**Hand-over after the customer visit: petrol pressure washer**

The customer sells garden machines to home owners and wants a cold-water pressure washer for drives, cars and patios, away from mains power. It is a petrol engine and pump on a wheeled cart, with hose, trigger gun and wand. Volume is 50,000 a year.

**What it must do**
- At least 140 bar at the nozzle with at least 6.5 L/min.
- Change from a narrow jet to a fan, and draw detergent at low pressure, with no loose parts to lose.
- The gun may be shut for minutes while the engine runs. The machine must look after itself.
- Trigger: at most 30 N to hold, 45 N to open.
- 300 hours of spraying over its life, outdoors, wet, with detergent about.

**Handling**
- One person wheels it over paving and lawn. Allow a 250 N pull at the handle.
- Dry mass up to 30 kg; width up to 600 mm, for garden gates.
- Top of the handle 850 to 1,100 mm above the floor.
- At least 60 mm clear under the machinery when parked. It must not creep while running.
- Hose and gun stow on the cart.

**What it must fit**
- Their engine: vertical shaft, 190 cm³, 3.3 kW at 3,400 rpm. The shaft is 22.2 mm (7/8 in), reaches 46 mm below the mounting face and has a 3/16 in key. Three 8 mm bolts sit on a 203.2 mm circle.
- Garden hose: 3/4-11.5 NH.
- Their pressure hose: 1/4 in, rated 200 bar, which must not be exceeded. It has M22 x 1.5 hand nuts at both ends, sealing in 14 mm bores.

**The maker**
A general outdoor-equipment firm. It has machining, sheet, tube and wire work, welding and finishing, and regular suppliers of castings, forgings, extrusions, sintered parts, mouldings in plastic and rubber, springs, and standard hydraulic and drive parts.

## Design

## What the water and the user ask

The minimum duty is 140 bar × 6.5 L/min = 1.5 kW. The engine has 3.3 kW, so I aim at 159 bar and 7.6 L/min, or 2.0 kW, which leaves room for wear. The load cases are:

- Pressure walls: 190 bar, as pressure rises before the bypass opens. That is too low for the estimates below, so the walls must be worked out again at 220 bar in the pump and 194 in hose, gun and wand.
- Pump shaft: 8 N·m. The engine gives 3,300 W / 356 rad/s = 9.3 N·m.
- Handle: 250 N, or 125 N on each leg.
- Wheels: 30 kg dry and 1 kg of fuel, on two wheels, times three for a kerb: 450 N each.

## Choices that set the layout

| Question | Taken | Alternative | Why it loses |
|---|---|---|---|
| Pump | Three axial pistons under a tilted plate | Single-stage centrifugal | 140 bar needs a rim speed near √(14 MPa / 1,000 kg/m³) = 118 m/s: a 0.66 m rotor at 3,400 rpm |
| | | Crank and rods | Three throws and three rods, where one plate does the work |
| Drive | Pump keyed to the shaft, under the deck | Belt to a pump beside the engine | Adds pulleys, a guard and deck area |
| Gun shut | Unloader to low-pressure bypass | Relief valve | 6.5 L/min at 181 bar puts 2.0 kW of heat into the circulating water |
| Cart | Two wheels and two rubber feet | Four wheels | Needs a brake to stand still |
| Frame | One tube with six bends | Cut lengths | A welded joint at every corner |

The tube forms the front lifting bar, legs and posts. The deck is welded to it, and three bolts clamp engine, deck and pump flange together.

## Getting 7.6 L/min from a 9° plate

Pistons of 12 mm on a 45 mm circle have a stroke of 45 × tan 9° = 7.1 mm. Three displace 2.42 cm³ a turn, or 8.2 L/min at 3,400 rpm. At 90 to 92% filling that is 7.4 to 7.6 L/min.

At 190 bar each piston pushes with 113 mm² × 19 MPa = 2.1 kN. A 51207 thrust bearing takes this on the slanted face, and a 7007 angular contact bearing passes it to the flange. The pistons bear on the loose thrust washer, which nothing backs, so I choose a series with a thick one: 5.5 mm.

Springs keep the pistons on the washer. A piston of about 0.06 kg needs 0.06 × 451 m/s² = 27 N at the bottom of its stroke, where its spring gives about 145 N. At its longest the spring still gives 65 N.

Six flat poppet valves serve the cylinders. A seventh, with a soft seal, holds pressure in the hose.

## Keeping the hose below 200 bar

Hose pressure acts on the unloader stem's ring area of 30.6 mm². Pump pressure on the bypass ball takes back 10.2 mm². The springs hold 370 N, so the bypass opens at 370 / 20.4 = 18.1 MPa, or 181 bar. At this setting the spring nut sits hard on the stem's shoulder, so it can be slackened but not tightened further. With the shoulder only 0.5 mm further on, it could be turned up to about 199 bar at rest, and the valve could pass 200 with flow. Springs differ in length, so shims under the spring make up the difference: 1.0 mm in all for a nominal spring, and 3.6 bar for each 0.1 mm. A bought thermal valve dumps the circulating water at 60 °C.

## A trigger that can be held

Water pushes the gun's 3 mm pin back with 112 N at 159 bar; the springs add 25 N. The trigger's arms are 10 mm to the pin and about 65 mm to the middle of the fingers: 137 × 10/65 = 21 N. A 5 mm pin would need 52 N.

## One nozzle for jet, fan and detergent

A 1.0 mm orifice with a discharge coefficient of 0.9 gives 152 to 161 bar at 7.4 to 7.6 L/min. Twisting the grip 55° closes two spring blades on the jet. Sliding the sleeve 6 mm forward opens a side hole to a 4.2 mm outlet. The pressure falls, and a venturi at the pump draws detergent.

## Pieces and how they are made

| Pieces | Material | Process | What it asks of the shape |
|---|---|---|---|
| Frame, handle | S235 tube, 31.75 × 1.5 | CNC bending, powder coat | One radius, 63.5 |
| Deck | DC01, 2 mm | Drawing, piercing | Large radii, open walls |
| Spigots, axle bushes | S235 tube | Sawing, welding; spigot ends turned | Stock sections |
| Axles; hooks | C10C; S235 wire | Heading; bending; zinc | Rolled grooves; one bend |
| Wheels, panel, hand grips | PP | Moulding | Even walls, draft |
| Knobs, gun shells, trigger | PA6-GF30 | Moulding | Ribs; nuts moulded into knobs |
| Latch, valve cages | Acetal | Moulding | Draft |
| Tyres, feet | EPDM | Rubber moulding | Must strip off the core |
| Pump flange, piston housing | A380 | Die casting, machined seats | Draft, stock on faces |
| Wobble plate | C45 | Forging, turning, broaching | Chip room below the keyway |
| Pistons | 420 stainless | Turning, hardening, grinding | Plain shank |
| Pump head, manifold, gun body | CW617N brass | Hot forging, drilling | Straight drillings, few plugs |
| Valve and ball seats, unloader stem | 303 stainless | Turning | Lead-ins for O-rings |
| Six valve poppets, push pin | 304 stainless | Heading, grinding | Simple steps |
| Fittings, guides, nuts, seal spacers, venturi, nozzle, return poppet | C360 brass | Turning | Thread reliefs |
| Inlet and outlet tubes | 6061-T6 | Turning | Key socket or hexagon |
| Barrel, wand tube | 304 tube | Sawing, threading | Wall left under the thread |
| Springs | Spring steel; 304 | Coiling | Closed ends |
| Nozzle blades; spring retainers | 301; DC01 | Stamping | Bends across the grain |

At 50,000 a year these tools should pay for themselves in machining saved, which quotes have yet to show. The wand's thread root, about 12.8 mm over a 10 mm bore, sees some 80 MPa at 190 bar. Bearings, seals, O-rings, screws, shims, tube clamps, orifice, filters, thermal valve, engine and hose are bought.

## Order of assembly

1. Weld deck, spigots and bushes to the frame; coat it. Fit the feet.
2. Build the drive into the flange, the pistons into their housing and the valves into the head. Join them with three long screws.
3. Tighten the inlet tube with a key in its mouth before the screen washer covers that socket. Tip the pump and pour in a measured 150 cm³ of oil. Load the manifold and screw it on. Turn the pump slowly on a stand with its outlet shut, as full flow would raise the opening pressure, change the shims until the bypass opens within 2 bar of 181, and lock the spring nut.
4. Set the engine on the deck, fit the key, raise the pump and bolt through. Fit axles and wheels.
5. Fit the panel to the handle, clamp the handle on the posts and add the hooks.
6. Close the gun round its valve and trigger, screw on the wand, hang up hose and gun. Push the detergent tube through an open clamp onto its barb, slip a second clamp over its other end, push in the filter and crimp both clamps.

## Check against the brief

| Target | Verdict |
|---|---|
| 140 bar, 6.5 L/min | To be tested: 152 to 161 bar, 7.4 to 7.6 L/min by calculation, but a discharge coefficient of 0.95 would leave 137 bar at 7.4 L/min, and the orifice would have to be smaller |
| Hose never above 200 bar | To be tested: 181 bar at rest, an estimated 187 to 194 with flow. The spring nut sits hard on its shoulder at the tested setting, with shims under the spring, so it can be slackened but not tightened further; a second nut, set with thread lock, keeps it there |
| Gun shut for minutes | To be tested |
| Trigger 30 N / 45 N | Met by calculation: 21 to 23 N to hold; about 33 N to open against 194 bar, from (10.2 mm² × 19.4 MPa + 20 N of springs) × 10/65 |
| Jet, fan, detergent | To be tested; no loose parts at the nozzle, and as a detergent tube that is only pushed on can be pulled off, crimped clamps hold it to its barb and its filter |
| 300 h | To be tested: thrust bearing estimated at 435 h; corrosion outdoors and by detergent is not yet shown |
| 250 N pull | Met: at most 125 N × 887 mm / 960 mm³ = 115 MPa, in the frame at the axle's hole, with the pull square to that lever and no help counted from the deck; S235 yields at 235 MPa. A kerb's 450 N at the tyre's outer edge gives 450 N × 79 mm / 252 mm³ = 141 MPa in the axle bush; the plastic wheels are still to be tried on kerbs and lawn |
| 30 kg | Open until the customer's engine is weighed: 27 kg with 11.3 kg assumed for it, so it may weigh up to 14.3 kg |
| 600 mm wide | Met: 520 mm over the wheels |
| Handle height | Met: 971 mm, within 850 to 1,100 |
| 60 mm clear | Met: 83 mm under the case screws |
| No creeping | To be tested on the rubber feet |
| Stowage | Met: one hook each for hose and gun |
| Engine and hose connections | Met in size: 22.25 mm bore with 3.5 mm left below the shaft, 3/16 in key, 9 mm holes on 203.2 mm; 3/4-11.5 NH; M22 x 1.5 with 14 mm bores. The customer must still confirm the angles between the engine's bolts, drawn as 107°, 103° and 150° |

One need is missed, that the cart stands safely on a steep drive: the model still has the axle too far forward.

The trade-offs I accept, except the tipping and whatever must still change or be shown before release:

- Feet and axle are only 208 mm apart. Fuelled, with a wet hose, the cart tips backward at an estimated 10°. A drive can be that steep and the engine hot, so before release the axle must move back, by a distance to be worked out from the weighed centre of gravity; the frame or wheels change with it, and the cart gets harder to tip for wheeling.
- The venturi costs pressure all the time. Cylinders reach an estimated 197 bar while spraying and about 220 as the gun shuts, when the hose is at 194: (19.4 MPa × 30.6 mm² − 370 N) / 10.2 mm² = 21.9 MPa. So before release sample heads take a proof test at 330 bar, 1.5 × 220, and the engine gives an estimated 3.0 of its 3.3 kW, or 8.4 N·m against the 8 taken for the pump shaft, whose load case must rise to the engine's 9.3. The throat's entry edge must stay sharp.
- The piston springs work close to the fatigue limit of unpeened wire, so they must be shot-peened before release.
- The oil case has no breather, and the piston housing and the inlet and outlet tubes are uncoated though they carry water. Before release the case's pressure when hot must be worked out against the shaft seal's limit, with a vented oil plug if it is too high, and the aluminium needs a coating.
- O-ring drag alone holds the nozzle settings, and the front ring is uncovered in the detergent setting. If repeated switching loosens the settings or cuts the ring, the sleeve needs a detent or a gentler ramp.
- The trigger latch is returned by hand.
- The valve seats' O-rings have no back-up washers, only two nuts keep the gun hook from turning, and one engine bolt needs a ratchet.

design.py (build123d, millimetres) builds the pieces and their assembly, and ends with product, the parts list, where each made piece names the folder of its shop programs. Its other words: bodies: what moves as one, the first standing still; joins: how the copies of a body hold; joints: a tree, each at 0 in the pose drawn; stops: copies that meet at the end of a range; followers: pushed along until they touch; rolls: how it runs on the floor; springs: their two ends; order: each copy with the way it comes from, and how far; show: about six seconds of the product at work; along: threaded on before the wire is fixed; limbs: a latch, tab or flap that bends as part of its piece; yearly: how many are made in a year; spec: the ratings, loads, sizes and flows of such a product. Part 1 of 4:

FILE: design.py
"""Petrol pressure washer, 159 bar and 7.6 L/min: cart, bought engine, wobble-plate pump, gun and wand."""
from collections import namedtuple
from functools import cache
from math import cos, radians, sin, sqrt, tan

from build123d import *


X, Y, Z = Vector(1, 0, 0), Vector(0, 1, 0), Vector(0, 0, 1)
SIDES = (-1, 1)  # near, far
Spring = namedtuple("Spring", "wire outer coils free fitted")
Thread = namedtuple("Thread", "d pitch start end")
Step = namedtuple("Step", "d depth how", defaults=["point"])  # how: "point", "flat", "ream", "lead" (a 60 degree countersink) or the pitch of a thread
Port = namedtuple("Port", "name places way steps")
Recess = namedtuple("Recess", "d start end ramp", defaults=[0])  # ramp: how far its end slopes on for each mm of depth
# A turned piece along z: (diameter, length) steps, end chamfers, holes in each end, (d, z) cross holes, an inside recess and a (from, to) knurl of the outside
Turned = namedtuple("Turned", "steps ends low high threads hexagon cross recess knurl", defaults=[(0.5, 0.5), (), (), (), 0, (), None, None])


def polar(radius, angle):
    return radius * cos(radians(angle)), radius * sin(radians(angle))


def tapped(d, pitch, depth, floor="flat"):
    return [Step(d, depth, pitch), Step(d - pitch, depth + 2 * pitch, floor)]


def sealed(d, depth):
    """A fine-threaded port with a counterbore for an O-ring of 1.5 cord."""
    return [Step(d + 3.5, RING_SEAT, "flat"), *tapped(d, 1, depth)]


def ring_bore(d, start, end):
    """A fine bore for an O-ring or a seal, with a lead-in at its mouth."""
    return [Step(d + 0.8, start, "lead"), Step(d, end, "ream")]


# ---- Cart
TUBE_D, TUBE_WALL, BEND_R, HALF_TRACK = 31.75, 1.5, 63.5, 165
TUBE_SIDE = HALF_TRACK + TUBE_D / 2
KNEE_X, KNEE_Z, LEG_ANGLE, FRONT_LEG = -96, 4.5, 26, 300  # the two legs meet square at the knee
POST_X, POST_TOP = 300, 360
REAR_WAY, FRONT_WAY = X.rotate(Axis.Y, -LEG_ANGLE), Z.rotate(Axis.Y, -LEG_ANGLE)
KNEE = Vector(KNEE_X, 0, KNEE_Z)
KNEE_CENTRE = KNEE + (REAR_WAY + FRONT_WAY) * BEND_R
FRAME_SIDE = [Vector(POST_X, 0, POST_TOP), KNEE + REAR_WAY * ((POST_X - KNEE_X) / REAR_WAY.X), KNEE, KNEE + FRONT_WAY * FRONT_LEG]
HANDLE_BEND_Z, HANDLE_LEAN, HANDLE_LEG = 660, 25, 326
HANDLE_BEND, HANDLE_WAY = Vector(POST_X, 0, HANDLE_BEND_Z), Z.rotate(Axis.Y, HANDLE_LEAN)
HANDLE_SIDE = [FRAME_SIDE[0], HANDLE_BEND, HANDLE_BEND + HANDLE_WAY * HANDLE_LEG]
SPIGOT_D, SPIGOT_WALL, SPIGOT_TURNED, SPIGOT_IN, SPIGOT_OUT = 28.575, 3, 28.3, 40, 80
SPIGOT_LEAD, SPIGOT_HOLE, WELD_HOLE, PLUG_WELDS = (1.5, 6), 10, 8, (12, 28)  # a tapered end, slack round the bolt, and two plug welds behind each post
KNOB_Z, BOLT_HOLE = 403, 8.5
KNOB_R, KNOB_HUB_D, KNOB_NECK, KNOB_H, KNOB_WALL, KNOB_FLOOR = 31, 21, 11, 23, 2.5, 4
KNOB_NUT, KNOB_LIP = (8, 13, 6.8), (11, 2)  # the M8 nut is moulded in, under a lip
PANEL_AT, PANEL_W, PANEL_H, PANEL_WALL, PANEL_RIM, PANEL_DEPTH = 150, 297.5, 138, 1.6, 7, 5
PEG_D, PEG_LENGTH, PEG_PITCH, PEG_HOLE = 4, 6, 110, 4.6
HOOK_D, HOOK_R, HOOK_THREAD, HOOK_TAIL = 6, 9, 45, 10  # the thread ends in the collar nut, so the full wire takes the bending
HOSE_HOOK_AT, HOSE_HOOK_ARM, GUN_HOOK_AT, GUN_HOOK_ARM = 56, (57, 42), 240, (33.5, 36)  # up the handle; reach and rise
FOOT_D, FOOT_H, FOOT_RECESS_D, FOOT_RECESS = 42, 16, 16, 7.8
RIVET_NUT_D, RIVET_NUT_LENGTH, RIVET_HEAD_D, RIVET_HEAD_H, FOOT_WASHER_T = 7, 9, 10, 2, 1.2  # the foot's washer is drawn tight on the head of an M5 rivet nut
DECK_Z, DECK_T, DECK_HALF, DECK_EDGE_R, DECK_SKIRT, DECK_CREASE_R = 243, 2, 184, 20, 30, 30
DECK_FRONT, DECK_FRONT_FALL, DECK_REAR, DECK_REAR_FALL = -125, 20, 165, 27
APRON_X, APRON_BULGE, APRON_Z, DECK_CORNER_R, DECK_TAIL, DECK_TAIL_BULGE = -238, 32, 176, 24, 256.8, 10
NOTCH_X, NOTCH_Y, LEG_BACK, LEG_SIDE = -191, 148.5, -183.2, 181.2
PUMP_HOLE_D = 172
WHEEL_R, WHEEL_W, WHEEL_Y, WHEEL_WALL, WHEEL_BORE = 120, 50, 210, 3, 12.1
RIM_R, DISH_R, CAP_R, CAP_RECESS_R, DISH_Z, CAP_Z, HUB_Z = 83, 73, 32, 17, 41, 48, 42
SPOKES, POCKET_ANGLE, POCKET_START, POCKET_R, POCKET_DEPTH = 5, 42, 54, (38, 69), 7
TYRE_WALL, TREAD_DEPTH, TREAD_COUNT, TREAD_BLOCK, TYRE_LIP = 2.4, 1, 44, 10.5, 4
DRUM_R = WHEEL_R - TREAD_DEPTH - TYRE_WALL
AXLE_AT = KNEE + REAR_WAY * ((WHEEL_R - KNEE_Z) / REAR_WAY.Z)
BUSH_D, BUSH_WALL, BUSH_Y, BUSH_LENGTH = 15.875, 1.8, 143.5, 66
CLIP_GROOVE, AXLE_GROOVE, AXLE_CLIP_T = (9, 1.15), (10, 1.25), 1.2  # for DIN 6799 E-rings 9 and 10
AXLE = Turned([(11.8, 3), AXLE_GROOVE, (11.8, WHEEL_Y + HUB_Z - BUSH_Y + 0.6), AXLE_GROOVE, (11.8, 3)])
HOSE_D, COIL_R, COIL_PITCH, COIL_Y = 11, 147, 11.2, -189
COIL_REACH = [-160, 135, -153, 141, -146, 148, -143, 151]  # each half turn ends this far ahead of or behind the hook

# ---- Engine, about its shaft, from the deck up
ENGINE_X, ENGINE_Y = 50, -25
SHAFT_D, SHAFT_LENGTH, KEY_W, KEY_FLOOR, KEY_TOP, KEY_LENGTH = 22.2, 46, 4.76, 8.5, -6, 26  # 7/8 in shaft, 3/16 in key
MOUNT_HOLES, MOUNT_HOLE_D, EAR_H = [polar(203.2 / 2, a) for a in (-67, 40, 143)], 9, 14
SKIRT_Z, BAND_Z, COVER_TOP, FILLER_TOP, VENT_DEPTH = 116, 182, 232, 226, 5
COVER_ROWS = [(BAND_Z, -193, 49, 99, 108, 88), (212, -163, 51, 85, 104, 72), (COVER_TOP, -126, 54, 65, 98, 50)]  # z, nose x, its half width, half width, tail x, its half width
FILLER, DIPSTICK, STARTER, COVER_SCREW = (0, 92), (104, -74), (88, 52), (-8, 56)

# ---- Pump, about the shaft
RING_SEAT = 1.15  # depth of a seat for an O-ring of 1.5 cord
WIDE_GROOVE, RING_GROOVE, SMALL_GROOVE = (11.6, 2), (9.6, 2), (5.6, 2)  # for O-rings 11.5, 9.5 and 5.5 x 1.5, in bores of 14, 12 and 8
BACKUP_T = 1  # each ring that slides under pressure has a PTFE ring behind it
RIM_Z = 9  # the flange's mounting face; the engine's shaft ends 3.5 short of the wobble plate's floor
FLANGE_R, FLANGE_T, CASE_R, CASE_BORE, CASE_TOP, CASE_JOINT, SPIGOT_RISE = 113, 6, 41, 72, 1, -72, 2.5
JOURNAL_D, SEAL_D, SEAL_W, SEAL_Z, BEARING_D, BEARING_W, BEARING_Z = 35, 47, 7, -8, 62, 14, -24  # seal 35 x 47 x 7, bearing 7007
TRACK_D, TRACK_Z, WOBBLE_CHAMFER = 34.9, -9.5, 1  # the seal's track passes through the bearing untouched
COLLAR_D, WOBBLE_TOP, WOBBLE_R, WOBBLE_BACK, WOBBLE_BORE, WOBBLE_DEPTH, KEYWAY_TO, CHIP_ROOM = 42, 3, 30, -27, 22.25, 41.5, 13.4, (27.5, 6)
TILT, SEAT_CENTRE, SPIGOT_H, THRUST_D, THRUST_H, RACE_T = 9, (0, 3, -42.8), 6, 62, 18, 5.5  # thrust bearing 51207: its thick loose washer spreads each piston's load over the balls
WOBBLE_SEAT = Location(SEAT_CENTRE, (-TILT, 0, 0))
PISTON_D, PISTON_LENGTH, PISTON_DOME, PISTON_CROWN, PISTON_CIRCLE = 12, 67, 20, 4.5, 45
PISTON_PLAY, PISTON_ANGLES = 0.03, (90, 210, 330)
PISTONS = [polar(PISTON_CIRCLE / 2, a) for a in PISTON_ANGLES]
STROKE = PISTON_CIRCLE * tan(radians(TILT))  # 7.1, which gives 2.4 cm3 a turn
TIPS = [SEAT_CENTRE[2] - (y - SEAT_CENTRE[1]) * tan(radians(TILT)) - (THRUST_H + PISTON_DOME) / cos(radians(TILT)) + PISTON_DOME for _, y in PISTONS]
RETAINER_D, RETAINER_BORE, RETAINER_T, CLIP_T = 20, 12.3, 1.5, 1.1
SPRING_FLOOR, OIL_FLOOR, GALLERY_Z, HEAD_TOP, HEAD_BOTTOM, VALVE_Z = -90, -108, -102, -114, -141, -131
RETAINERS = [tip - PISTON_CROWN - CLIP_T - RETAINER_T for tip in TIPS]
LOW_PISTON_SPRING, PISTON_SPRING = (Spring(2.2, 19, 4.5, 31.5, round(z - SPRING_FLOOR, 2)) for z in RETAINERS[:2])
PACKING_D, PACKING_H, OIL_SEAL_D, OIL_SEAL_H, OIL_SEAL_FLOOR, GUIDE_RISE = 20, 5, 18, 4.5, 10.2, 2.5  # water seal 12 x 20 x 5, oil seal 12 x 18 x 4.5
SPACER_D, SPACER_H, SPACER_PILOT, WEEP_W, WEEP_H = 22, 5, 2.5, 3, 3.5  # the spacer centres the head on the housing, backs the water seal, and drains what passes either seal
SEAL_SPACER = Turned([(SPACER_D - 0.04, 1.5), (SPACER_D - 2, 2), (SPACER_D - 0.04, 1.5), (PACKING_D - 0.04, SPACER_PILOT)], (0.1, 0.1), high=[Step(12.1, SPACER_H + SPACER_PILOT, "ream")], cross=[(1.9, SPACER_H / 2)])
CASE_BOLTS, BOLT_BOSS_R, SUMP_R, SUMP_Z = [(33, 33.5), (-33, 33.5), (0, -46)], 7.8, 35.5, -93
ROWS, BYPASS_X, GALLERY_Y = [round(x, 1) for x, _ in PISTONS], 46.5, -32
INLET_X, THERMAL_X, OIL_X, OIL_Y = 68, -44, 46, 10  # with the cart tipped, the oil hole takes a measured 150 cm3, which reaches the thrust bearing and leaves a quarter of the case as air
HEAD_SIDE, MANIFOLD_T, MANIFOLD_FRONT, MANIFOLD_REAR, MANIFOLD_TOP, OUTLET_Z = 48, 24, -35, 72, -86, -106
MANIFOLD_Y, MANIFOLD_SCREWS = HEAD_SIDE + MANIFOLD_T / 2, [(a * 9.75, VALVE_Z + b * 10.5) for a in SIDES for b in SIDES]
RISER_X, CONTROL_X, INJECTOR_X, INJECTOR_Y, RETURN_VALVE_X = 21, 57.5, 47, 88, 27
VALVE_D, VALVE_LENGTH, VALVE_SEAT_H, VALVE_LIFT, CAGE_ROOF, CAGE_LEG, CAGE_BORE = 12, 13, 5, 1.5, 1.5, 2.4, 8
VALVE_SEAT = Turned([(11.95, 2.3), (RING_GROOVE[0], 1.9), (11.95, 0.8)], (0.3, 0.2), high=[Step(5.5, VALVE_SEAT_H)])  # the long land backs the ring beyond the pocket's lead-in
POPPET_D, POPPET_T, POPPET_STEM_D, POPPET_H = 7.5, 1.5, 3.6, 3
RETURN_SEAT = VALVE_SEAT._replace(high=[Step(6.9, 0, "lead"), *VALVE_SEAT.high])  # the non-return valve shuts with an O-ring in this cone
RETURN_POPPET = Turned([(5, 0.6), (POPPET_STEM_D, 1.5), (POPPET_D, POPPET_T), (POPPET_STEM_D, POPPET_H - POPPET_T)], (0.2, 0.2))
VALVE_SPRING = Spring(0.4, 5, 4, 6.2, VALVE_LENGTH - VALVE_SEAT_H - POPPET_T - CAGE_ROOF)
BALL_D, BALL_SEAT_D, BALL_SEAT_BORE, SEAT_PLAY, BALL_ROOM_D, BALL_ROOM = 5, 8, 3.6, 0.2, 6.2, 12
BALL_STANDOFF = sqrt(BALL_D**2 - BALL_SEAT_BORE**2) / 2
SEAT_LANDS = [(BALL_SEAT_D - 0.05, 1.5), SMALL_GROOVE, (BALL_SEAT_D - 0.05, 1.5)]
# The water presses each ball seat's flange on the guide that is screwed in behind it, and leaves by the cross hole
BALL_SEAT = Turned([(8.6, 1.5), (7, 7.5), *SEAT_LANDS], (0.2, 0.3), high=[Step(BALL_SEAT_BORE, 14, "ream")], cross=[(2.5, 6)])
BYPASS_SEAT = Turned([(10.8, 1.5), (7, 3.8), *SEAT_LANDS], (0.2, 0.3), high=[Step(BALL_SEAT_BORE, 10.3, "ream")], cross=[(2.5, 3.4)])
BALL_SPRING = Spring(0.6, 5.5, 5, 12, 9)
GUIDE_THREAD, GUIDE_HEAD, STEM_D, CYLINDER_D, CYLINDER_DEPTH = 9, 5, 5, 8, 13.7
UNLOADER_SEAT, UNLOADER_TIP, UNLOADER_STROKE, UNLOADER_REACH = 33, 31.7, 1.5, 22.7  # depths in the manifold
UNLOADER_GUIDE = Turned([(11.95, 1.5), RING_GROOVE, (11.95, 10.2), (14, 7), (12.6, 2), (25, GUIDE_HEAD), (10, 3)], (0.3, 0.5), threads=[Thread(14, 1, 13.7, 20.7)], hexagon=21, cross=[(2, 9.7)],
                        low=[*ring_bore(CYLINDER_D, 0, CYLINDER_DEPTH), *ring_bore(STEM_D, CYLINDER_DEPTH, UNLOADER_REACH + GUIDE_HEAD + 3)])
PISTON_GROOVE, ROD_GROOVE, STEM_KEY = (SMALL_GROOVE[0], 2 + BACKUP_T), (3.4, 1.5 + BACKUP_T), (2, 2)  # a 2 mm key holds the stem while its nut is set
UNLOADER_STEM = Turned([(2.5, 10.5), (CYLINDER_D - 0.04, 1.5), PISTON_GROOVE, (CYLINDER_D - 0.04, 1.5), (7.4, 6.2), (STEM_D - 0.04, 5), ROD_GROOVE, (STEM_D - 0.04, 26.2), (3, 1.4), (4, 15.2)], (0.3, 0.5),
                       high=[Step(STEM_KEY[0], 3)], threads=[Thread(4, 0.7, 57.8, 73)])
UNLOADER_SPRING = Spring(3, 17, 4, 30.5, 26.2)  # opens the bypass at about 180 bar, and holds it fully open down to 145
NUT_HEAD, NUT_PILOT, SHIM_T = 4, 7.5, 1  # the spring nut's pilot sits hard on the stem's shoulder, and shims under the spring make up for its length
SPRING_NUT = Turned([(20, NUT_HEAD), (10.5, NUT_PILOT)], high=[Step(4, NUT_HEAD + NUT_PILOT, 0.7), Step(3.3, NUT_HEAD + NUT_PILOT)], hexagon=17)
VENTURI = Turned([(11.9, 2.2), RING_GROOVE, (11.9, 1.3), (9.6, 3), (13.9, 1.3), WIDE_GROOVE, (13.9, 1.2), (8.5, 8.7)], (0.3, 0.3),  # it draws detergent against up to 16 bar in the hose
                 low=[Step(9, 1.5, "flat"), Step(4, 2.5), Step(1.5, 6.5)], high=[Step(4.5, 6.5), Step(3.2, 8.5), Step(2.2, 16)], cross=[(1.3, 7), (2.5, 17.5)])
BARB_BORE, BARB_REACH, INJECTOR_FLOOR, INJECTOR_LIFT, INJECTOR_SPRING = 2.5, 10.5, 19, 2.4, Spring(0.3, 4, 6, 6.8, 6)
BALL_RING_SEAT = Step(5.4, 1.5, "flat")  # the detergent ball shuts on an O-ring, and the edge under it takes the load
INJECTOR_BARB = Turned([(8.2, 1.5), (10, 7), (8.6, 2), (20, 4), (6.8, 8), (7.3, 4)], (0.3, 0.8), low=[BALL_RING_SEAT, Step(BARB_BORE, 8)], high=[Step(3, 20)], threads=[Thread(10, 1, 1.5, 8.5)], hexagon=17)
TUBE_THREAD, TUBE_END, M22_END = 10, [(16, 8), (14.6, 2)], [(19.8, 3), (22, 11)]  # hose face: M22 x 1.5 with a sealing bore of 14
M22_BORE = ring_bore(14, 0, 13)
OUTLET_TUBE = Turned([*TUBE_END, (23, 48), (28, 8), *M22_END], (0.7, 1), low=[Step(6.5, 36)], high=[*M22_BORE, Step(6.5, 48)],
                     threads=[Thread(16, 1, 0, 8), Thread(22, 1.5, 69, 80)], hexagon=24)
INLET_TUBE = Turned([(23.5, 3), (21, 62), *TUBE_END[::-1]], (0.5, 0.7), high=[Step(10, 75)], threads=[Thread(16, 1, 67, 75)])
INLET_KEY = (10, 12)  # hexagon socket that tightens the tube
INLET_NUT = Turned([(37, 19)], high=[Step(27, 11, 2.209), Step(24.8, 16, "flat"), Step(21.3, 19, "flat")], hexagon=32, recess=Recess(27.5, 3, 8))  # garden hose, 3/4-11.5 NH
PLUG_LENGTH, PLUG_SEAT = 8, tapped(8, 1, 9.5)  # DIN 906 M8 x 1
RING_POCKET = Step(15.5, RING_SEAT, "flat")
VALVE_POCKET = [RING_POCKET, *ring_bore(VALVE_D, RING_SEAT, VALVE_LENGTH)]
FLANGE_PORTS = [Port("case screws", [(x, y, CASE_JOINT) for x, y in CASE_BOLTS], Z, [Step(8, 27, 1.25), Step(6.8, 30)]),
                Port("mounting holes", [(x, y, RIM_Z - FLANGE_T) for x, y in MOUNT_HOLES], Z, [Step(MOUNT_HOLE_D, FLANGE_T + 1)])]
HOUSING_PORTS = [
    Port("piston guides", [(x, y, HEAD_TOP) for x, y in PISTONS], Z,
         [Step(SPACER_D, SPACER_H, "ream"), *ring_bore(OIL_SEAL_D, SPACER_H, OIL_SEAL_FLOOR), Step(PISTON_D, SPRING_FLOOR + GUIDE_RISE - HEAD_TOP + 1, "ream")]),
    Port("water feeds", [(x, GALLERY_Y, HEAD_TOP) for x in (*ROWS, BYPASS_X)], Z, [Step(6, GALLERY_Z - HEAD_TOP)]),
    Port("case screws", [(x, y, HEAD_TOP) for x, y in CASE_BOLTS], Z, [Step(8.5, CASE_JOINT - HEAD_TOP + 1)]),
    Port("inlet", [(INLET_X, GALLERY_Y, GALLERY_Z)], -X, [Step(23, 0, "flat"), *sealed(16, 11.5), Step(10.5, 70)]),
    Port("oil hole", [(OIL_X, OIL_Y, GALLERY_Z)], -X, [Step(18, 0, "flat"), Step(12, 11.5, 1.5), Step(10.5, 19)]),
    Port("thermal valve", [(THERMAL_X, GALLERY_Y, GALLERY_Z)], X, [Step(21, 0, "flat"), Step(12, 11.5, 1.5), Step(10.5, 44)])]
HEAD_PORTS = [
    Port("cylinders", [(x, y, HEAD_TOP) for x, y in PISTONS], -Z, [*ring_bore(PACKING_D, 0, SPACER_PILOT + PACKING_H + 0.5), Step(13, 20, "flat")]),
    Port("inlet valves", [(x, GALLERY_Y, HEAD_TOP) for x in ROWS], -Z, [*VALVE_POCKET, Step(9, 20, "flat")]),
    Port("bypass riser", [(BYPASS_X, GALLERY_Y, HEAD_TOP)], -Z, [RING_POCKET, Step(9, 20, "flat")]),
    Port("case screws", [(x, y, HEAD_TOP) for x, y in CASE_BOLTS], -Z, [Step(8.5, HEAD_TOP - HEAD_BOTTOM + 1)]),
    Port("delivery valves", [(x, HEAD_SIDE, VALVE_Z) for x in ROWS], -Y, [*VALVE_POCKET, Step(7, 78)]),
    Port("bypass", [(BYPASS_X, HEAD_SIDE, VALVE_Z)], -Y, [RING_POCKET, Step(8.5, 78)]),
    Port("manifold screws", [(x, HEAD_SIDE, z) for x, z in MANIFOLD_SCREWS], -Y, tapped(6, 1, 12.5, "point"))]

MANIFOLD_PORTS = [
    Port("delivery ports", [(x, HEAD_SIDE, VALVE_Z) for x in ROWS], Y, [Step(9, 4, "flat"), Step(4.5, MANIFOLD_T / 2)]),
    Port("bypass", [(BYPASS_X, HEAD_SIDE, VALVE_Z)], Y, [Step(4, MANIFOLD_T / 2 - 1)]),
    Port("screw holes", [(x, HEAD_SIDE, z) for x, z in MANIFOLD_SCREWS], Y, [Step(6.6, MANIFOLD_T + 1)]),
    Port("unloader", [(MANIFOLD_REAR, MANIFOLD_Y, VALVE_Z)], -X, [Step(25, 0, "flat"), *sealed(14, 10.5)[:2], Step(13, 17, "flat"), *ring_bore(12, 17, UNLOADER_REACH + 0.5), Step(11, 27.6, "flat"),
                                                                  *ring_bore(BALL_SEAT_D, 27.6, UNLOADER_SEAT + SEAT_PLAY), Step(BALL_ROOM_D, UNLOADER_SEAT + BALL_ROOM, "flat"), Step(4.5, 49)]),
    Port("outlet", [(MANIFOLD_REAR, MANIFOLD_Y, OUTLET_Z)], -X, [Step(30, 0, "flat"), *sealed(16, 11.5)[:2], Step(15, 17, "flat"), *ring_bore(14, 17, 26.5),  # stepped, so that no ring passes a cross hole
                                                                 *ring_bore(VALVE_D, 26.5, MANIFOLD_REAR - RETURN_VALVE_X), Step(5.5, MANIFOLD_REAR - RISER_X)]),
    Port("gallery", [(MANIFOLD_FRONT, MANIFOLD_Y, VALVE_Z)], X, [*PLUG_SEAT, Step(6, 57)]),
    Port("riser", [(RISER_X, MANIFOLD_Y, MANIFOLD_TOP)], -Z, [*PLUG_SEAT, Step(5, MANIFOLD_TOP - VALVE_Z)]),
    Port("control drilling", [(CONTROL_X, MANIFOLD_Y, MANIFOLD_TOP)], -Z, [*PLUG_SEAT, Step(4, MANIFOLD_TOP - VALVE_Z - 1)]),
    Port("injector", [(INJECTOR_X, INJECTOR_Y, OUTLET_Z)], -Y, [Step(21, 0, "flat"), *sealed(10, 10.5), Step(BALL_ROOM_D, INJECTOR_FLOOR, "flat"), Step(2.5, 24)])]
SOAP_TUBE_D, SOAP_TUBE_BORE, CLAMP_W = 9, 6, 6
SOAP_TUBE_RUN = [(200, 100, 105), (275, -5, 105), (385, -10, 135), (450, -14, 70), (410, -22, 4), (325, -32, 22), (325, -40, 120), (410, -42, 142), (530, -56, 14), (580, -56, 14)]

# ---- Gun: x along the barrel, y toward its top, z across the split
GUN_LEAN, GUN_HALF, GUN_WALL, GUN_EDGE_R = 29, 16, 2.5, 5
GUN_OUTLINE = [(4, 15, 7), (-76, 27, 60), (-121, 6, 36), (-123, -42, 80), (-135, -80, 150), (-140, -132, 8), (-92, -169, 7), (-94, -75, 80), (-86, -40, 14), (52, -40, 6), (52, -6, 7), (4, 4, 4)]
GUARD_LINE, GUARD_T = [(-100, -160), (-42, -186), (-4, -180), (5, -130), (0, -82), (-16, -38)], 4.4
HORN = [(-110, 6, 0), (-138, -8, 3), (-136, -16, 3), (-121, -27, 0)]
LABEL = [(-93, 2, 2), (-96, -27, 2), (-75, -27, 2), (-51, 0, 2)]
GRIP_PANEL, GRIP_RIBS = [(-116, -44, 2), (-128, -83, 60), (-131, -114, 2), (-100, -138, 2), (-100, -54, 2)], 22
GUN_SCREWS = [(-110, -22), (-129, -125), (-102, -149), (-40, 3), (-20, -29.5), (44.5, -26)]
FOREGRIP_SCREWS, TONGUE_W, TONGUE_H = [(x, s * 10.5) for x in (160, 208) for s in SIDES], 1.2, 1.5  # screws from the far side, and a tongue in the seam
HANGER, HANGER_LIFT, HOOK_SEAT = (-20, 10.5), 12.5, [(HOOK_R, 5), (50, 11.3)]  # a J-slot for the hook, and a stepped ledge (length, floor) for its upright
BARREL_SECTION = [(12, 0), (11.8, 7), (7, 12), (-9, 12), (-13.8, 7), (-14, 0)]
BARREL_ROOM = [(9.5, 0), (9.4, 6), (6, 9.5), (-8, 9.5), (-11.4, 6), (-11.5, 0)]
FOREGRIP_X, FOREGRIP_R, FOREGRIP_RIBS, RIB_PITCH, NOSE_X = 132, 17, 10, 11, 242
NIPPLE_X, NIPPLE_D, COUPLING_X, COLLAR_X, NOZZLE_X = 230, 17, 244, 252, 578  # the nozzle hangs 35 clear of the tyre
SCREWED_IN, PIPE_THREAD = 9, 11  # barrel and wand are screwed into their fittings with anaerobic sealant
BARREL_D, BARREL_WALL, BARREL_START, BARREL_END, BARREL_RIBS = 12, 2.5, 27, NIPPLE_X + SCREWED_IN, (62, 120, 184, 224)
VALVE_Y, GUN_BODY_REAR, GUN_BODY_FRONT, GUN_BODY_BOTTOM, GUN_SEAT, CROSS_X, GUN_INLET_X = -18, -6, 36, -36, 23, 9, 23.5
GUN_PORTS = [
    Port("valve", [(GUN_BODY_REAR, VALVE_Y, 0)], X, [Step(21, 0, "flat"), *sealed(10, 10.5)[:2], Step(9, 17.4, "flat"), *ring_bore(BALL_SEAT_D, 17.4, GUN_SEAT + SEAT_PLAY), Step(BALL_ROOM_D, GUN_SEAT + BALL_ROOM, "flat")]),
    Port("barrel socket", [(GUN_BODY_FRONT, 0, 0)], -X, [*tapped(BARREL_D, 1, 10.5), Step(5, GUN_BODY_FRONT - CROSS_X)]),
    Port("cross drilling", [(CROSS_X, GUN_BODY_BOTTOM, 0)], Y, [*PLUG_SEAT, Step(4.5, -GUN_BODY_BOTTOM)]),
    Port("inlet", [(GUN_INLET_X, GUN_BODY_BOTTOM, 0)], Y, [Step(19, 0, "flat"), *sealed(12, 10.5), Step(4, VALVE_Y - GUN_BODY_BOTTOM - 1)])]
GUN_NECK_D = 18
GUN_INLET = Turned([(12, 7), (10.6, 2), (GUN_NECK_D, 5), (28, 5), *M22_END], (0.7, 1), high=[*M22_BORE, Step(5, 33)], threads=[Thread(12, 1, 0, 7), Thread(22, 1.5, 22, 33)], hexagon=24)
PIN_D, GLAND_D, GLAND_DEPTH = 3, 5.4, 3.1  # 159 bar on the pin is 112 N, which with the springs makes 20 N at the fingers
STEM_GUIDE = Turned([(10, 7), (8.6, 2), (20, GUIDE_HEAD), (10, 3)], (0.7, 0.5), low=[*ring_bore(GLAND_D, 0, GLAND_DEPTH), Step(PIN_D, 17, "ream")], threads=[Thread(10, 1, 0, 7)], hexagon=17)
PUSH_PIN = Turned([(2, 10.5), (PIN_D - 0.03, 37.1), (5.5, 1.8)], (0.2, 0.3))  # a thin nose leaves the seat open
TRIGGER_SPRING = Spring(0.7, 5.4, 13, 26, 18)  # under the pin's head: it returns pin and trigger with 12 N
PIVOT, PIVOT_D, TRIGGER_SWING, TRIGGER_HALF, TRIGGER_WEB, TRIGGER_BLADE = (-40, -28), 4, 12, 7, 4, 4
TRIGGER_FACE = [(-34, VALVE_Y, 0), (-34, -46, 10), (-53.5, -76, 20), (-53.5, -140, 30), (-48, -158, 0)]  # 82 from the back of the grip
TRIGGER_BACK = [(-66, -158), (-73.4, -120, 20), (-73.4, -80, 30), (-52, -40), (-44, VALVE_Y)]
PIN_TIP, PAD, PAD_R = 15.6, (-40.3, VALVE_Y), 6.5  # the round pad at the trigger's top pushes the pin
PIN_TRAVEL = PIVOT[0] + (Vector(PAD) - Vector(PIVOT)).rotate(Axis.Z, -TRIGGER_SWING).X - PAD[0]
LATCH_AT, LATCH_R, LATCH_LENGTH, LATCH_TIP, LATCH_T, LATCH_BOSS_D, LATCH_SCREW_D, LATCH_WASHER_T = (-64.6, -112), 7, 27.6, 6, 6, 10, 3.5, 1
FINGER_AT, FINGER_T, FINGER_LENGTH, FINGER_SLOT = 5.3, 2.8, 21.5, 1.6  # the latch's spring finger clicks into the boss at both ends of its swing, and lets go at about 4 N on the tip
CLICK = [(-5.6, -1.4), (-3.9, -0.2), (-3.9, 0.2), (-5.6, 1.4)]
NOTCH_CREST, NOTCH_AT, NOTCH_W = -92.3, -111.5, 7  # two ridges on the grip keep the latch's tip while the trigger is squeezed
BARREL_NIPPLE = Turned([(NIPPLE_D, 18), (20, 4), (13.9, 5), WIDE_GROOVE, (13.9, 5.3)], low=tapped(BARREL_D, 1, 10.5), high=[Step(6, 24)])
COUPLING_NUT = Turned([(27, 20)], high=[Step(22, 12, 1.5), Step(20.5, 16, "flat"), Step(17.3, 20, "flat")], recess=Recess(22.5, 4, 8), knurl=(2, 18))
COUPLING_D, COUPLING_FLUTES, COUPLING_LIP, COUPLING_MOUTH = 36, 12, 1.5, 23.4
WAND_D, WAND_WALL, SCREEN_DEPTH, SCREEN_GROOVE = 14, 2, 16, 1.7  # an O-ring in a groove keeps the screen
WAND_FITTING = Turned([*M22_END[::-1], (32, 11), (22, 8)], (1, 1.5), low=ring_bore(14, 0, SCREEN_DEPTH + 0.5), high=[*tapped(WAND_D, 1, 10.5), Step(7, 17)], threads=[Thread(22, 1.5, 0, 11)], hexagon=27,
                      recess=Recess(16, SCREEN_DEPTH - SCREEN_GROOVE, SCREEN_DEPTH + 0.4))
WAND_START, WAND_END = COLLAR_X + sum(long for _, long in WAND_FITTING.steps) - SCREWED_IN, NOZZLE_X + SCREWED_IN

# ---- Nozzle, along the wand
HOLDER_SHOULDER, SLEEVE_LENGTH, SLEEVE_D, SLEEVE_TRAVEL, ORIFICE_D = 15, 42, 20, 6, 4
NOZZLE_HOLDER = Turned([(19.5, HOLDER_SHOULDER), (11.95, 16), RING_GROOVE, (11.95, 2), (9.6, 6.7), (11.95, 1.3), RING_GROOVE, (11.95, 1.2), (7, 8.5)],
                       low=[*tapped(WAND_D, 1, 10.5), Step(4, 35)], high=[Step(ORIFICE_D, 7.5, 0.7), Step(3.3, 21)], cross=[(3, HOLDER_SHOULDER + 23)])
NOZZLE_SLEEVE = Turned([(SLEEVE_D, 12), (17.8, 2), (SLEEVE_D, 1.5), (19.4, 26.5)], recess=Recess(14, 19, 25, 1.7),  # forward, all the water leaves its 4.2 outlet at about 9 m/s
                       low=[Step(13, 8.5, "flat"), *ring_bore(12, 8.5, 32), Step(8.5, 40.5, "flat")], high=[Step(4.2, 3)])
STOP_Z, STOP_SLOT_W, STOP_FLOOR, STOP_HEAD_D = 6, 3.1, 3.7, 5.5  # one screw in the sleeve: its tip keys and stops the slide, its head keeps the grip and stops the twist
BLADE_T, BLADE_W, BLADE_FLAT, BLADE_R, BLADE_ANGLE, BLADE_LEG = 0.4, 9, 3.8, 1.6, 98, 22
BLADE_EAR, BLADE_HOLES = (9.2, 2.6), [(-7, 2.7), (0, 4.6), (7, 2.7)]
SLEEVE_PORTS = [Port("stop screw", [(SLEEVE_D / 2, 0, STOP_Z)], -X, [Step(3, 5, 0.5), Step(2.5, 6)]),
                Port("blade screws", [(x, 0, SLEEVE_LENGTH) for x, _ in BLADE_HOLES[::2]], -Z, [Step(2.5, 5.5, 0.45), Step(2.05, 7)])]
TWIST, CAM_Z, CAM_T, CAM_CIRCLE, CAM_R, CAM_BORE = 55, SLEEVE_LENGTH + 21, 2, 4.3, 1, 13  # two cams in the grip close the blades' tips from 4.6 to 0.5
GRIP_SKIRT, GRIP_BORE, GRIP_R, GRIP_DRAFT, NOZZLE_GRIP_LENGTH, NOZZLE_GUARD_R = 5, 20.5, 12.5, 0.0092, 68, 19
WINDOW_HALF = sqrt(GRIP_R**2 - STOP_HEAD_D**2 / 4) * sin(radians(TWIST / 2)) + STOP_HEAD_D / 2 * cos(radians(TWIST / 2)) + 0.05

# ---- Where the units stand
ENGINE = Pos(ENGINE_X, ENGINE_Y, DECK_Z)
PUMP = Pos(ENGINE_X, ENGINE_Y, DECK_Z - DECK_T - RIM_Z)
HOSE_HOOK, GUN_HOOK = HANDLE_BEND + HANDLE_WAY * HOSE_HOOK_AT, HANDLE_BEND + HANDLE_WAY * GUN_HOOK_AT
GUN = Plane(GUN_HOOK + Y * (TUBE_SIDE + 3.1 + GUN_HALF), x_dir=-Z.rotate(Axis.Y, GUN_LEAN), z_dir=Y).location * Pos(-HANGER[0], -HANGER[1])
PANEL = Plane(HANDLE_BEND + HANDLE_WAY * PANEL_AT, x_dir=-Y, z_dir=HANDLE_WAY.cross(Y)).location
FOOT_SEAT = KNEE_CENTRE - Z * (BEND_R + TUBE_D / 2)
FRAME_PORTS = [Port("axle bush", [AXLE_AT + Y * s * TUBE_SIDE], -Y * s, [Step(round(BUSH_D), TUBE_D + 1)]) for s in SIDES] + [
    Port("rivet nuts", [FOOT_SEAT + Y * s * HALF_TRACK for s in SIDES], Z, [Step(RIVET_NUT_D, 4)]),
    Port("plug welds", [(POST_X + TUBE_D / 2, s * HALF_TRACK, POST_TOP - down) for s in SIDES for down in PLUG_WELDS], -X, [Step(WELD_HOLE, 4)])]
HANDLE_PORTS = [port for s, hook in zip(SIDES, (HOSE_HOOK, GUN_HOOK)) for port in (
    Port("bolt", [(POST_X, s * TUBE_SIDE, KNOB_Z)], -Y * s, [Step(BOLT_HOLE, TUBE_D + 1)]),
    Port("hook", [hook + Y * s * TUBE_SIDE], -Y * s, [Step(HOOK_D + 0.4, TUBE_D + 1)]),
    Port("pegs", [HANDLE_BEND + HANDLE_WAY * (PANEL_AT + k * PEG_PITCH / 2) + Y * s * (TUBE_SIDE - TUBE_D) for k in SIDES], Y * s, [Step(PEG_HOLE, 4)]))]
SPIGOT_PORTS = [Port("bolt", [(0, -SPIGOT_D / 2, KNOB_Z - POST_TOP)], Y, [Step(SPIGOT_HOLE, SPIGOT_D + 1)])]


# ---- Features that many pieces share
CUT, STANDING = Mode.SUBTRACT, (Align.CENTER, Align.CENTER, Align.MIN)


def up(z):
    return Pos(0, 0, z)


def along(at, way):
    """The place whose z runs that way from a point."""
    return Plane(Vector(at), z_dir=way).location


def outline(corners):
    """A face from (x, y) or (x, y, corner radius) points."""
    with BuildSketch() as sketch:
        with BuildLine():
            Polyline(*[c[:2] for c in corners], close=True)
        make_face()
        for x, y, radius in (c for c in corners if c[2:] and c[2]):
            fillet(sketch.vertices().sort_by_distance((x, y, 0))[0], radius)
    return sketch.face()


def slab(face, start, end, draft=0, edge=0):
    """A face in plan, extruded from one height to another with draft and a rounded far edge."""
    with BuildPart() as part:
        extrude(face if face.normal_at().Z > 0 else -face, abs(end - start), taper=draft)
        if edge:
            fillet(part.faces().sort_by(Axis.Z)[-1].edges(), edge)
    return (part.part if end > start else part.part.mirror(Plane.XY)).moved(up(start))


def oblong(x0, x1, y0, y1, radius=0):
    return outline([(x0, y0, radius), (x1, y0, radius), (x1, y1, radius), (x0, y1, radius)])


def revolved(profile):
    """A solid about z from (r, z) or (r, z, corner radius) points."""
    with BuildPart() as part:
        with BuildSketch(Plane.XZ):
            add(outline(profile))
        revolve(axis=Axis.Z)
    return part.part


def ring(outer, inner, start, end):
    return revolved([(inner / 2, start), (outer / 2, start), (outer / 2, end), (inner / 2, end)])


def cone(r0, r1, start, end, at=(0, 0)):
    return revolved([(0, start), (r0, start), (r1, end), (0, end)]).moved(Pos(*at))


def hexagon(across, start, end, draft=0):
    return slab(outline([polar(across / sqrt(3), 60 * k) for k in range(6)]), start, end, draft)


def bore_line(steps, above):
    """The (r, depth) wall that a row of drills, reamers and taps leaves."""
    profile, top = [], -above
    for step, inner in zip(steps, [*steps[1:], Step(0, 0)]):
        profile += [(step.d / 2, top), (step.d / 2, step.depth)]
        top = step.depth + (step.d - inner.d) / 2 * tan(radians({"point": 31, "lead": 60}.get(step.how, 0)))
    return list(dict.fromkeys([*profile, (0, top)]))


def bore(steps, above=3):
    """The room inside that wall, along z from the face."""
    return revolved([(0, -above), *bore_line(steps, above)])


def bores(ports):
    return [bore(port.steps).moved(along(at, port.way)) for port in ports for at in port.places]


def length(piece):
    return sum(step[1] for step in piece.steps)


def groove(piece, k):
    """The middle of a turned piece's step k."""
    return sum(step[1] for step in piece.steps[:k]) + piece.steps[k][1] / 2


def thread_lead(piece, z):
    """The chamfer of a thread that starts behind a thinner nose."""
    return next((0.6 * t.pitch for t in piece.threads if 0 < z and abs(t.start - z) < 1e-6 and t.end < length(piece) - 1e-6), 0)


def contour(piece):
    """The (r, z) outside of a turned piece, with its chamfers."""
    points, z, (low, high) = [], 0, piece.ends
    for d, long in piece.steps:
        lead = thread_lead(piece, z)
        points += [*[(d / 2 - lead, z)] * bool(lead), (d / 2, z + lead), (d / 2, z := z + long)]
    first, last = points[0][0], points[-1][0]
    return [(first - low, 0), (first, low), *points[1:-1], (last, z - high), (last - high, z)]


def turned(piece):
    with BuildPart() as part:
        add(revolved([(0, 0), *contour(piece), (0, length(piece))]))
        if piece.hexagon:
            add(hexagon(piece.hexagon, 0, length(piece)), mode=Mode.INTERSECT)
        for steps, end in ((piece.low, along((0, 0, 0), Z)), (piece.high, along(Z * length(piece), -Z))):
            if steps:
                add(bore(steps).moved(end), mode=CUT)
        if piece.recess:
            d, start, end, ramp = piece.recess
            add(revolved([(0, start), (d / 2, start), (d / 2, end), (d / 2 - 1.5, end + 1.5 * ramp), (0, end + 1.5 * ramp)]), mode=CUT)
        for d, z in piece.cross:
            with Locations((0, 0, z)):
                Cylinder(d / 2, 30, rotation=(0, 90, 0), mode=CUT)
    return part.part


def coil(spring):
    return ring(spring.outer, spring.outer - 2 * spring.wire, 0, spring.fitted)


def bent(points, radius, d, wall=0):
    with BuildPart() as part:
        with BuildLine() as path:
            FilletPolyline(*points, radius=radius)
        with BuildSketch(Plane(points[0], z_dir=points[1] - points[0])):
            Circle(d / 2)
            if wall:
                Circle(d / 2 - wall, mode=CUT)
        sweep(path=path.wire())
    return part.part


def both_sides(side):
    return [p - Y * HALF_TRACK for p in side] + [p + Y * HALF_TRACK for p in side[::-1]]


# ---- Cart pieces
def make_frame():
    with BuildPart() as part:
        add(bent(both_sides(FRAME_SIDE), BEND_R, TUBE_D, TUBE_WALL))
        add(bores(FRAME_PORTS), mode=CUT)
    return part.part


def make_handle():
    with BuildPart() as part:
        add(bent(both_sides(HANDLE_SIDE), BEND_R, TUBE_D, TUBE_WALL))
        add(bores(HANDLE_PORTS), mode=CUT)
    return part.part


def make_post_spigot():
    inner, r, (taper, long) = SPIGOT_D / 2 - SPIGOT_WALL, SPIGOT_TURNED / 2, SPIGOT_LEAD
    with BuildPart() as part:
        add(revolved([(inner, -SPIGOT_IN), (SPIGOT_D / 2, -SPIGOT_IN), (SPIGOT_D / 2, 0), (r, 0), (r, SPIGOT_OUT - long), (r - taper, SPIGOT_OUT), (inner, SPIGOT_OUT)]))
        add(bores(SPIGOT_PORTS), mode=CUT)
    return part.part


def make_axle_bush():
    return ring(BUSH_D, BUSH_D - 2 * BUSH_WALL, 0, BUSH_LENGTH)


def make_axle():
    return turned(AXLE)


def deck_profile(drop, radius):
    """The deck seen from the side, with all that lies under it, lowered square to its faces."""
    front, rear, reach = radians(DECK_FRONT_FALL), radians(DECK_REAR_FALL), 150
    x0, x1, top = DECK_FRONT + drop * tan(front / 2), DECK_REAR - drop * tan(rear / 2), DECK_Z - drop
    face = outline([(x0 - reach, 100), (x1 + reach, 100), (x1 + reach, top - reach * tan(rear)), (x1, top, radius), (x0, top, radius), (x0 - reach, top - reach * tan(front))])
    return slab(face, -200, 200).rotate(Axis.X, 90)


def deck_form(inset):
    """The drawn pan as a solid: its outside, or with an inset of one thickness its inside."""
    with BuildPart() as part:
        with BuildSketch(Plane.XY.offset(120)) as plan:
            with BuildLine():
                apron = ThreePointArc((APRON_X + APRON_BULGE, -DECK_HALF), (APRON_X, 0), (APRON_X + APRON_BULGE, DECK_HALF))
                Polyline(apron @ 1, (POST_X, DECK_HALF), (POST_X, -DECK_HALF), apron @ 0)
            make_face()
            fillet(plan.vertices(), DECK_CORNER_R)
            if inset:
                offset(amount=-inset)
        extrude(amount=DECK_Z)
        add(deck_profile(inset, DECK_CREASE_R - inset), mode=Mode.INTERSECT)
        tops = part.faces().filter_by(lambda f: f.normal_at().Z > 0.5)
        fillet([e for e in tops.edges() if sum(e in f.edges() for f in tops) == 1], DECK_EDGE_R - inset)
    return part.part

def make_deck():
    with BuildPart() as part:
        add(deck_form(0))
        add(deck_form(DECK_T), mode=CUT)
        add(deck_profile(DECK_SKIRT, 0).split(Plane.YZ.offset(NOTCH_X)), mode=CUT)
        add(slab(oblong(2 * APRON_X, NOTCH_X, -200, 200), 0, APRON_Z), mode=CUT)
        with BuildSketch():  # corner notches and the bowed tail
            for s in SIDES:
                add(oblong(2 * APRON_X, NOTCH_X, s * NOTCH_Y, s * 200))
                add(outline([(APRON_X, s * NOTCH_Y), (LEG_BACK, s * NOTCH_Y, 15), (LEG_BACK, s * LEG_SIDE, 10.5), (APRON_X, s * LEG_SIDE)]))
            with BuildLine():
                tail = ThreePointArc((DECK_TAIL, -NOTCH_Y), (DECK_TAIL + DECK_TAIL_BULGE, 0), (DECK_TAIL, NOTCH_Y))
                Polyline(tail @ 1, (DECK_TAIL, 200), (350, 200), (350, -200), (DECK_TAIL, -200), tail @ 0)
            make_face()
        extrude(amount=DECK_Z + 1, dir=Z, mode=CUT)
        with BuildSketch(Plane(ENGINE)):
            Circle(PUMP_HOLE_D / 2)
            with Locations(*MOUNT_HOLES):
                Circle(MOUNT_HOLE_D / 2)
        extrude(amount=-DECK_T, mode=CUT)
    return part.part


def make_panel():
    def plate(inset):
        return oblong(inset - PANEL_W / 2, PANEL_W / 2 - inset, inset - PANEL_H / 2, PANEL_H / 2 - inset, max(4 - inset, 1))

    with BuildPart() as part:
        add(slab(plate(0), 0, PANEL_DEPTH, 2, 1.5))
        add(slab(plate(PANEL_RIM), PANEL_DEPTH, PANEL_WALL, 5), mode=CUT)
        with BuildPart(mode=CUT):  # the rim is hollow from behind
            add(slab(plate(PANEL_WALL), 0, PANEL_DEPTH - PANEL_WALL, 2))
            add(slab(plate(PANEL_RIM - PANEL_WALL), PANEL_DEPTH, 0, 2), mode=CUT)
        with GridLocations(PANEL_W + PEG_LENGTH - PANEL_WALL, PEG_PITCH, 2, 2):
            Cylinder(PEG_D / 2, PEG_LENGTH + PANEL_WALL, rotation=(0, 90, 0))
    return part.part


def make_knob():
    def lobes(inset):
        corners = [c for a in (90, 210, 330) for c in ((*polar(KNOB_R + 1, a - 10), 4), (*polar(KNOB_R + 1, a + 10), 4), (*polar(15.5, a + 60), 16))]
        return Face(outline(corners).outer_wire().offset_2d(-inset)) if inset else outline(corners)

    (_, across, high), (mouth, lip) = KNOB_NUT, KNOB_LIP
    top = KNOB_FLOOR + high
    with BuildPart() as part:
        add(slab(lobes(0), KNOB_NECK, KNOB_H, 2, 2.5))
        add(slab(lobes(KNOB_WALL), KNOB_NECK, KNOB_H - KNOB_WALL, 2), mode=CUT)
        add(revolved([(0, 0), (KNOB_HUB_D / 2 - 0.3, 0), (KNOB_HUB_D / 2, KNOB_H - 1), (0, KNOB_H - 1)]))
        add([hexagon(across, KNOB_FLOOR, top), cone(mouth / 2, mouth / 2 + 0.1, top, top + lip), cone(KNOB_HUB_D / 2 - KNOB_WALL - 0.2, KNOB_HUB_D / 2 - KNOB_WALL, top + lip, KNOB_H)], mode=CUT)
        add(cone(BOLT_HOLE / 2 + 0.1, BOLT_HOLE / 2, 0, KNOB_FLOOR), mode=CUT)
    return part.part


def make_foot():
    hole = RIVET_HEAD_D / 2 + 0.1
    with BuildPart() as part:
        add(revolved([(FOOT_RECESS_D / 2, 0), (FOOT_D / 2, 0, 3), (FOOT_D / 2 - 0.5, FOOT_H), (hole, FOOT_H), (hole, FOOT_RECESS), (FOOT_RECESS_D / 2 - 0.3, FOOT_RECESS)]))
        with Locations((0, 0, KNEE_CENTRE.Z)):  # saddle for the bend
            Torus(BEND_R, TUBE_D / 2, rotation=(90, 0, 0), mode=CUT)
    return part.part


def pockets(grow, floor, top):
    """The sunk sectors between the spokes."""
    with BuildSketch() as sketch:
        Circle(POCKET_R[1])
        Circle(POCKET_R[0], mode=CUT)
        add(outline([(0, 0), polar(WHEEL_R, -POCKET_ANGLE / 2), polar(WHEEL_R, POCKET_ANGLE / 2)]), mode=Mode.INTERSECT)
        fillet(sketch.vertices(), 2)
        if grow:
            offset(amount=grow)
    return [slab(sketch.face(), top, floor, 3).rotate(Axis.Z, POCKET_START + 360 / SPOKES * k) for k in range(SPOKES)]


def make_wheel():
    w, back, face, hub = WHEEL_WALL, TYRE_WALL, WHEEL_W - TYRE_WALL, WHEEL_BORE / 2
    with BuildPart() as part:
        add(revolved([(hub, 0), (hub + w, 0), (hub + w + 0.5, HUB_Z - w), (CAP_RECESS_R + w - 1, HUB_Z - w), (CAP_RECESS_R + w, CAP_Z - w), (CAP_R - w, CAP_Z - w), (CAP_R - w + 1, DISH_Z - w),
                      (DISH_R + 2, DISH_Z - w), (RIM_R - 1, face - w), (DRUM_R - w - 0.5, face - w, 2), (DRUM_R - w + 0.1, back), (DRUM_R + 0.1, back), (DRUM_R - 0.4, face, 4), (RIM_R, face),
                      (RIM_R - 0.2, WHEEL_W), (RIM_R - 2.5, WHEEL_W), (DISH_R, DISH_Z), (CAP_R + 1, DISH_Z), (CAP_R, CAP_Z, 2), (CAP_RECESS_R, CAP_Z, 1), (CAP_RECESS_R - 1, HUB_Z), (hub, HUB_Z)]))
        floor = DISH_Z - POCKET_DEPTH
        add(pockets(w, floor - w, DISH_Z - 1))
        add(pockets(0, floor, DISH_Z), mode=CUT)
        with BuildPart():  # ridges across the sectors
            add([ring(2 * r + 2, 2 * r - 2, floor - 1, floor + 0.8) for r in range(POCKET_R[0] + 4, POCKET_R[1] - 2, 4)])
            add(Compound(pockets(1, floor - 2, DISH_Z)), mode=Mode.INTERSECT)
        rib = outline([(hub + 1, 12), (DRUM_R - 2, 12), (DRUM_R - 2, face - 1), (RIM_R - 2, face - 1), (DISH_R, DISH_Z - 1), (CAP_R - 1, DISH_Z - 1),
                       (CAP_R - 1.5, CAP_Z - 1.5), (CAP_RECESS_R + 1.5, CAP_Z - 1.5), (CAP_RECESS_R, HUB_Z - 1), (hub + 1, HUB_Z - 1)])
        with BuildPart() as spoke:  # a rib behind each spoke
            add(slab(rib, -2, 2).rotate(Axis.X, 90), mode=Mode.ADD)
            add(slab(oblong(0, WHEEL_R, -1.25, 1.25), WHEEL_W, 11, 0.6), mode=Mode.INTERSECT)
            add([spoke.part.rotate(Axis.Z, POCKET_START + 360 / SPOKES * (k + 0.5)) for k in range(SPOKES)], mode=Mode.REPLACE)
    return part.part


def make_tyre():
    crown, t, pitch = WHEEL_R - TREAD_DEPTH, TYRE_WALL, 360 / TREAD_COUNT
    row = radians(pitch) * WHEEL_R / 2
    with BuildPart() as part:
        with Locations(*[Rot(0, 0, pitch * (k + j / 2)) * Pos(crown, 0, WHEEL_W / 2 + j * row) * Rot(45, 0, 0) for k in range(TREAD_COUNT) for j in range(-2, 3)]):
            Box(2 * TREAD_DEPTH, TREAD_BLOCK, TREAD_BLOCK)
        add(slab(oblong(-200, 200, -200, 200), 2 * t + 1, WHEEL_W - 2 * t - 1), mode=Mode.INTERSECT)
        add(revolved([(DRUM_R - TYRE_LIP, 0), (crown, 0, 4), (crown, WHEEL_W, 5.5), (RIM_R, WHEEL_W), (RIM_R, WHEEL_W - t), (DRUM_R, WHEEL_W - t, 4), (DRUM_R, t), (DRUM_R - TYRE_LIP, t)]))
    return part.part


def hook_line(reach, rise):
    return [Vector(0, -TUBE_D - HOOK_TAIL, 0), Vector(0, reach, 0), Vector(0, reach, rise)]


def hook(arm):
    with BuildPart() as part:
        add(bent(hook_line(*arm), HOOK_R, HOOK_D))
        chamfer(part.faces().filter_by(GeomType.PLANE).edges(), 0.5)
    return part.part


def make_hose_hook():
    return hook(HOSE_HOOK_ARM)


def make_gun_hook():
    return hook(GUN_HOOK_ARM)


# ---- Pump pieces
def bolt_lug(at, web, wall):
    """A boss for a case screw and the web that ties it to the wall at that radius, in plan."""
    with BuildSketch() as lug:
        Circle(BOLT_BOSS_R + 0.5)
        add(oblong(wall - 3 - Vector(at).length, 0, -web / 2, web / 2))
    return lug.face().rotate(Axis.Z, X.get_signed_angle(Vector(at), Z)).moved(Pos(*at))


def flange_casting(stock=0):
    """A dished flange with the oil case in its middle, before it is bored, with stock on its joint face."""
    bottom, under = CASE_JOINT - stock, RIM_Z - FLANGE_T
    with BuildPart() as part:
        add(revolved([(0, CASE_TOP), (27, CASE_TOP, 1.5), (27.5, -5, 1.5), (35.5, -5, 2), (36, -21, 1.5), (52, -21, 3), (81, RIM_Z, 3), (FLANGE_R - 6, RIM_Z), (FLANGE_R - 0.3, RIM_Z - 1), (FLANGE_R, under),
                      (81, under, 3), (54, -25.5, 3), (CASE_R + 0.6, -25.5, 2), (CASE_R, bottom), (35.5, bottom), (34.6, BEARING_Z - 2, 1.5), (0, BEARING_Z - 2)]))
        for at in CASE_BOLTS:
            add(slab(bolt_lug(at, 14, CASE_R), -22, bottom, 1))
            add(cone(5.2, 4.4, -20, -48, at), mode=CUT)
    return part.part


# The bearing's seat is N7, as the load runs round its outer ring; the piston springs take up its play
FLANGE_BORE = [Step(CASE_BORE + 6, 1.5, "flat"), Step(CASE_BORE, 4, "flat"), Step(BEARING_D + 1, BEARING_Z - 2 - CASE_JOINT, "lead"), Step(BEARING_D - 0.04, BEARING_Z + BEARING_W - CASE_JOINT, "flat"),
               Step(BEARING_D - 6, SEAL_Z - 1 - CASE_JOINT, "flat"), Step(SEAL_D + 1, SEAL_Z - 1 - CASE_JOINT, "lead"), Step(SEAL_D, SEAL_Z + SEAL_W - CASE_JOINT, "flat"), Step(JOURNAL_D + 3, CASE_TOP + 2 - CASE_JOINT, "flat")]


def make_pump_flange():
    with BuildPart() as part:
        add(flange_casting())
        add(bore(FLANGE_BORE).moved(Pos(0, 0, CASE_JOINT)), mode=CUT)
        add(bores(FLANGE_PORTS), mode=CUT)
    return part.part
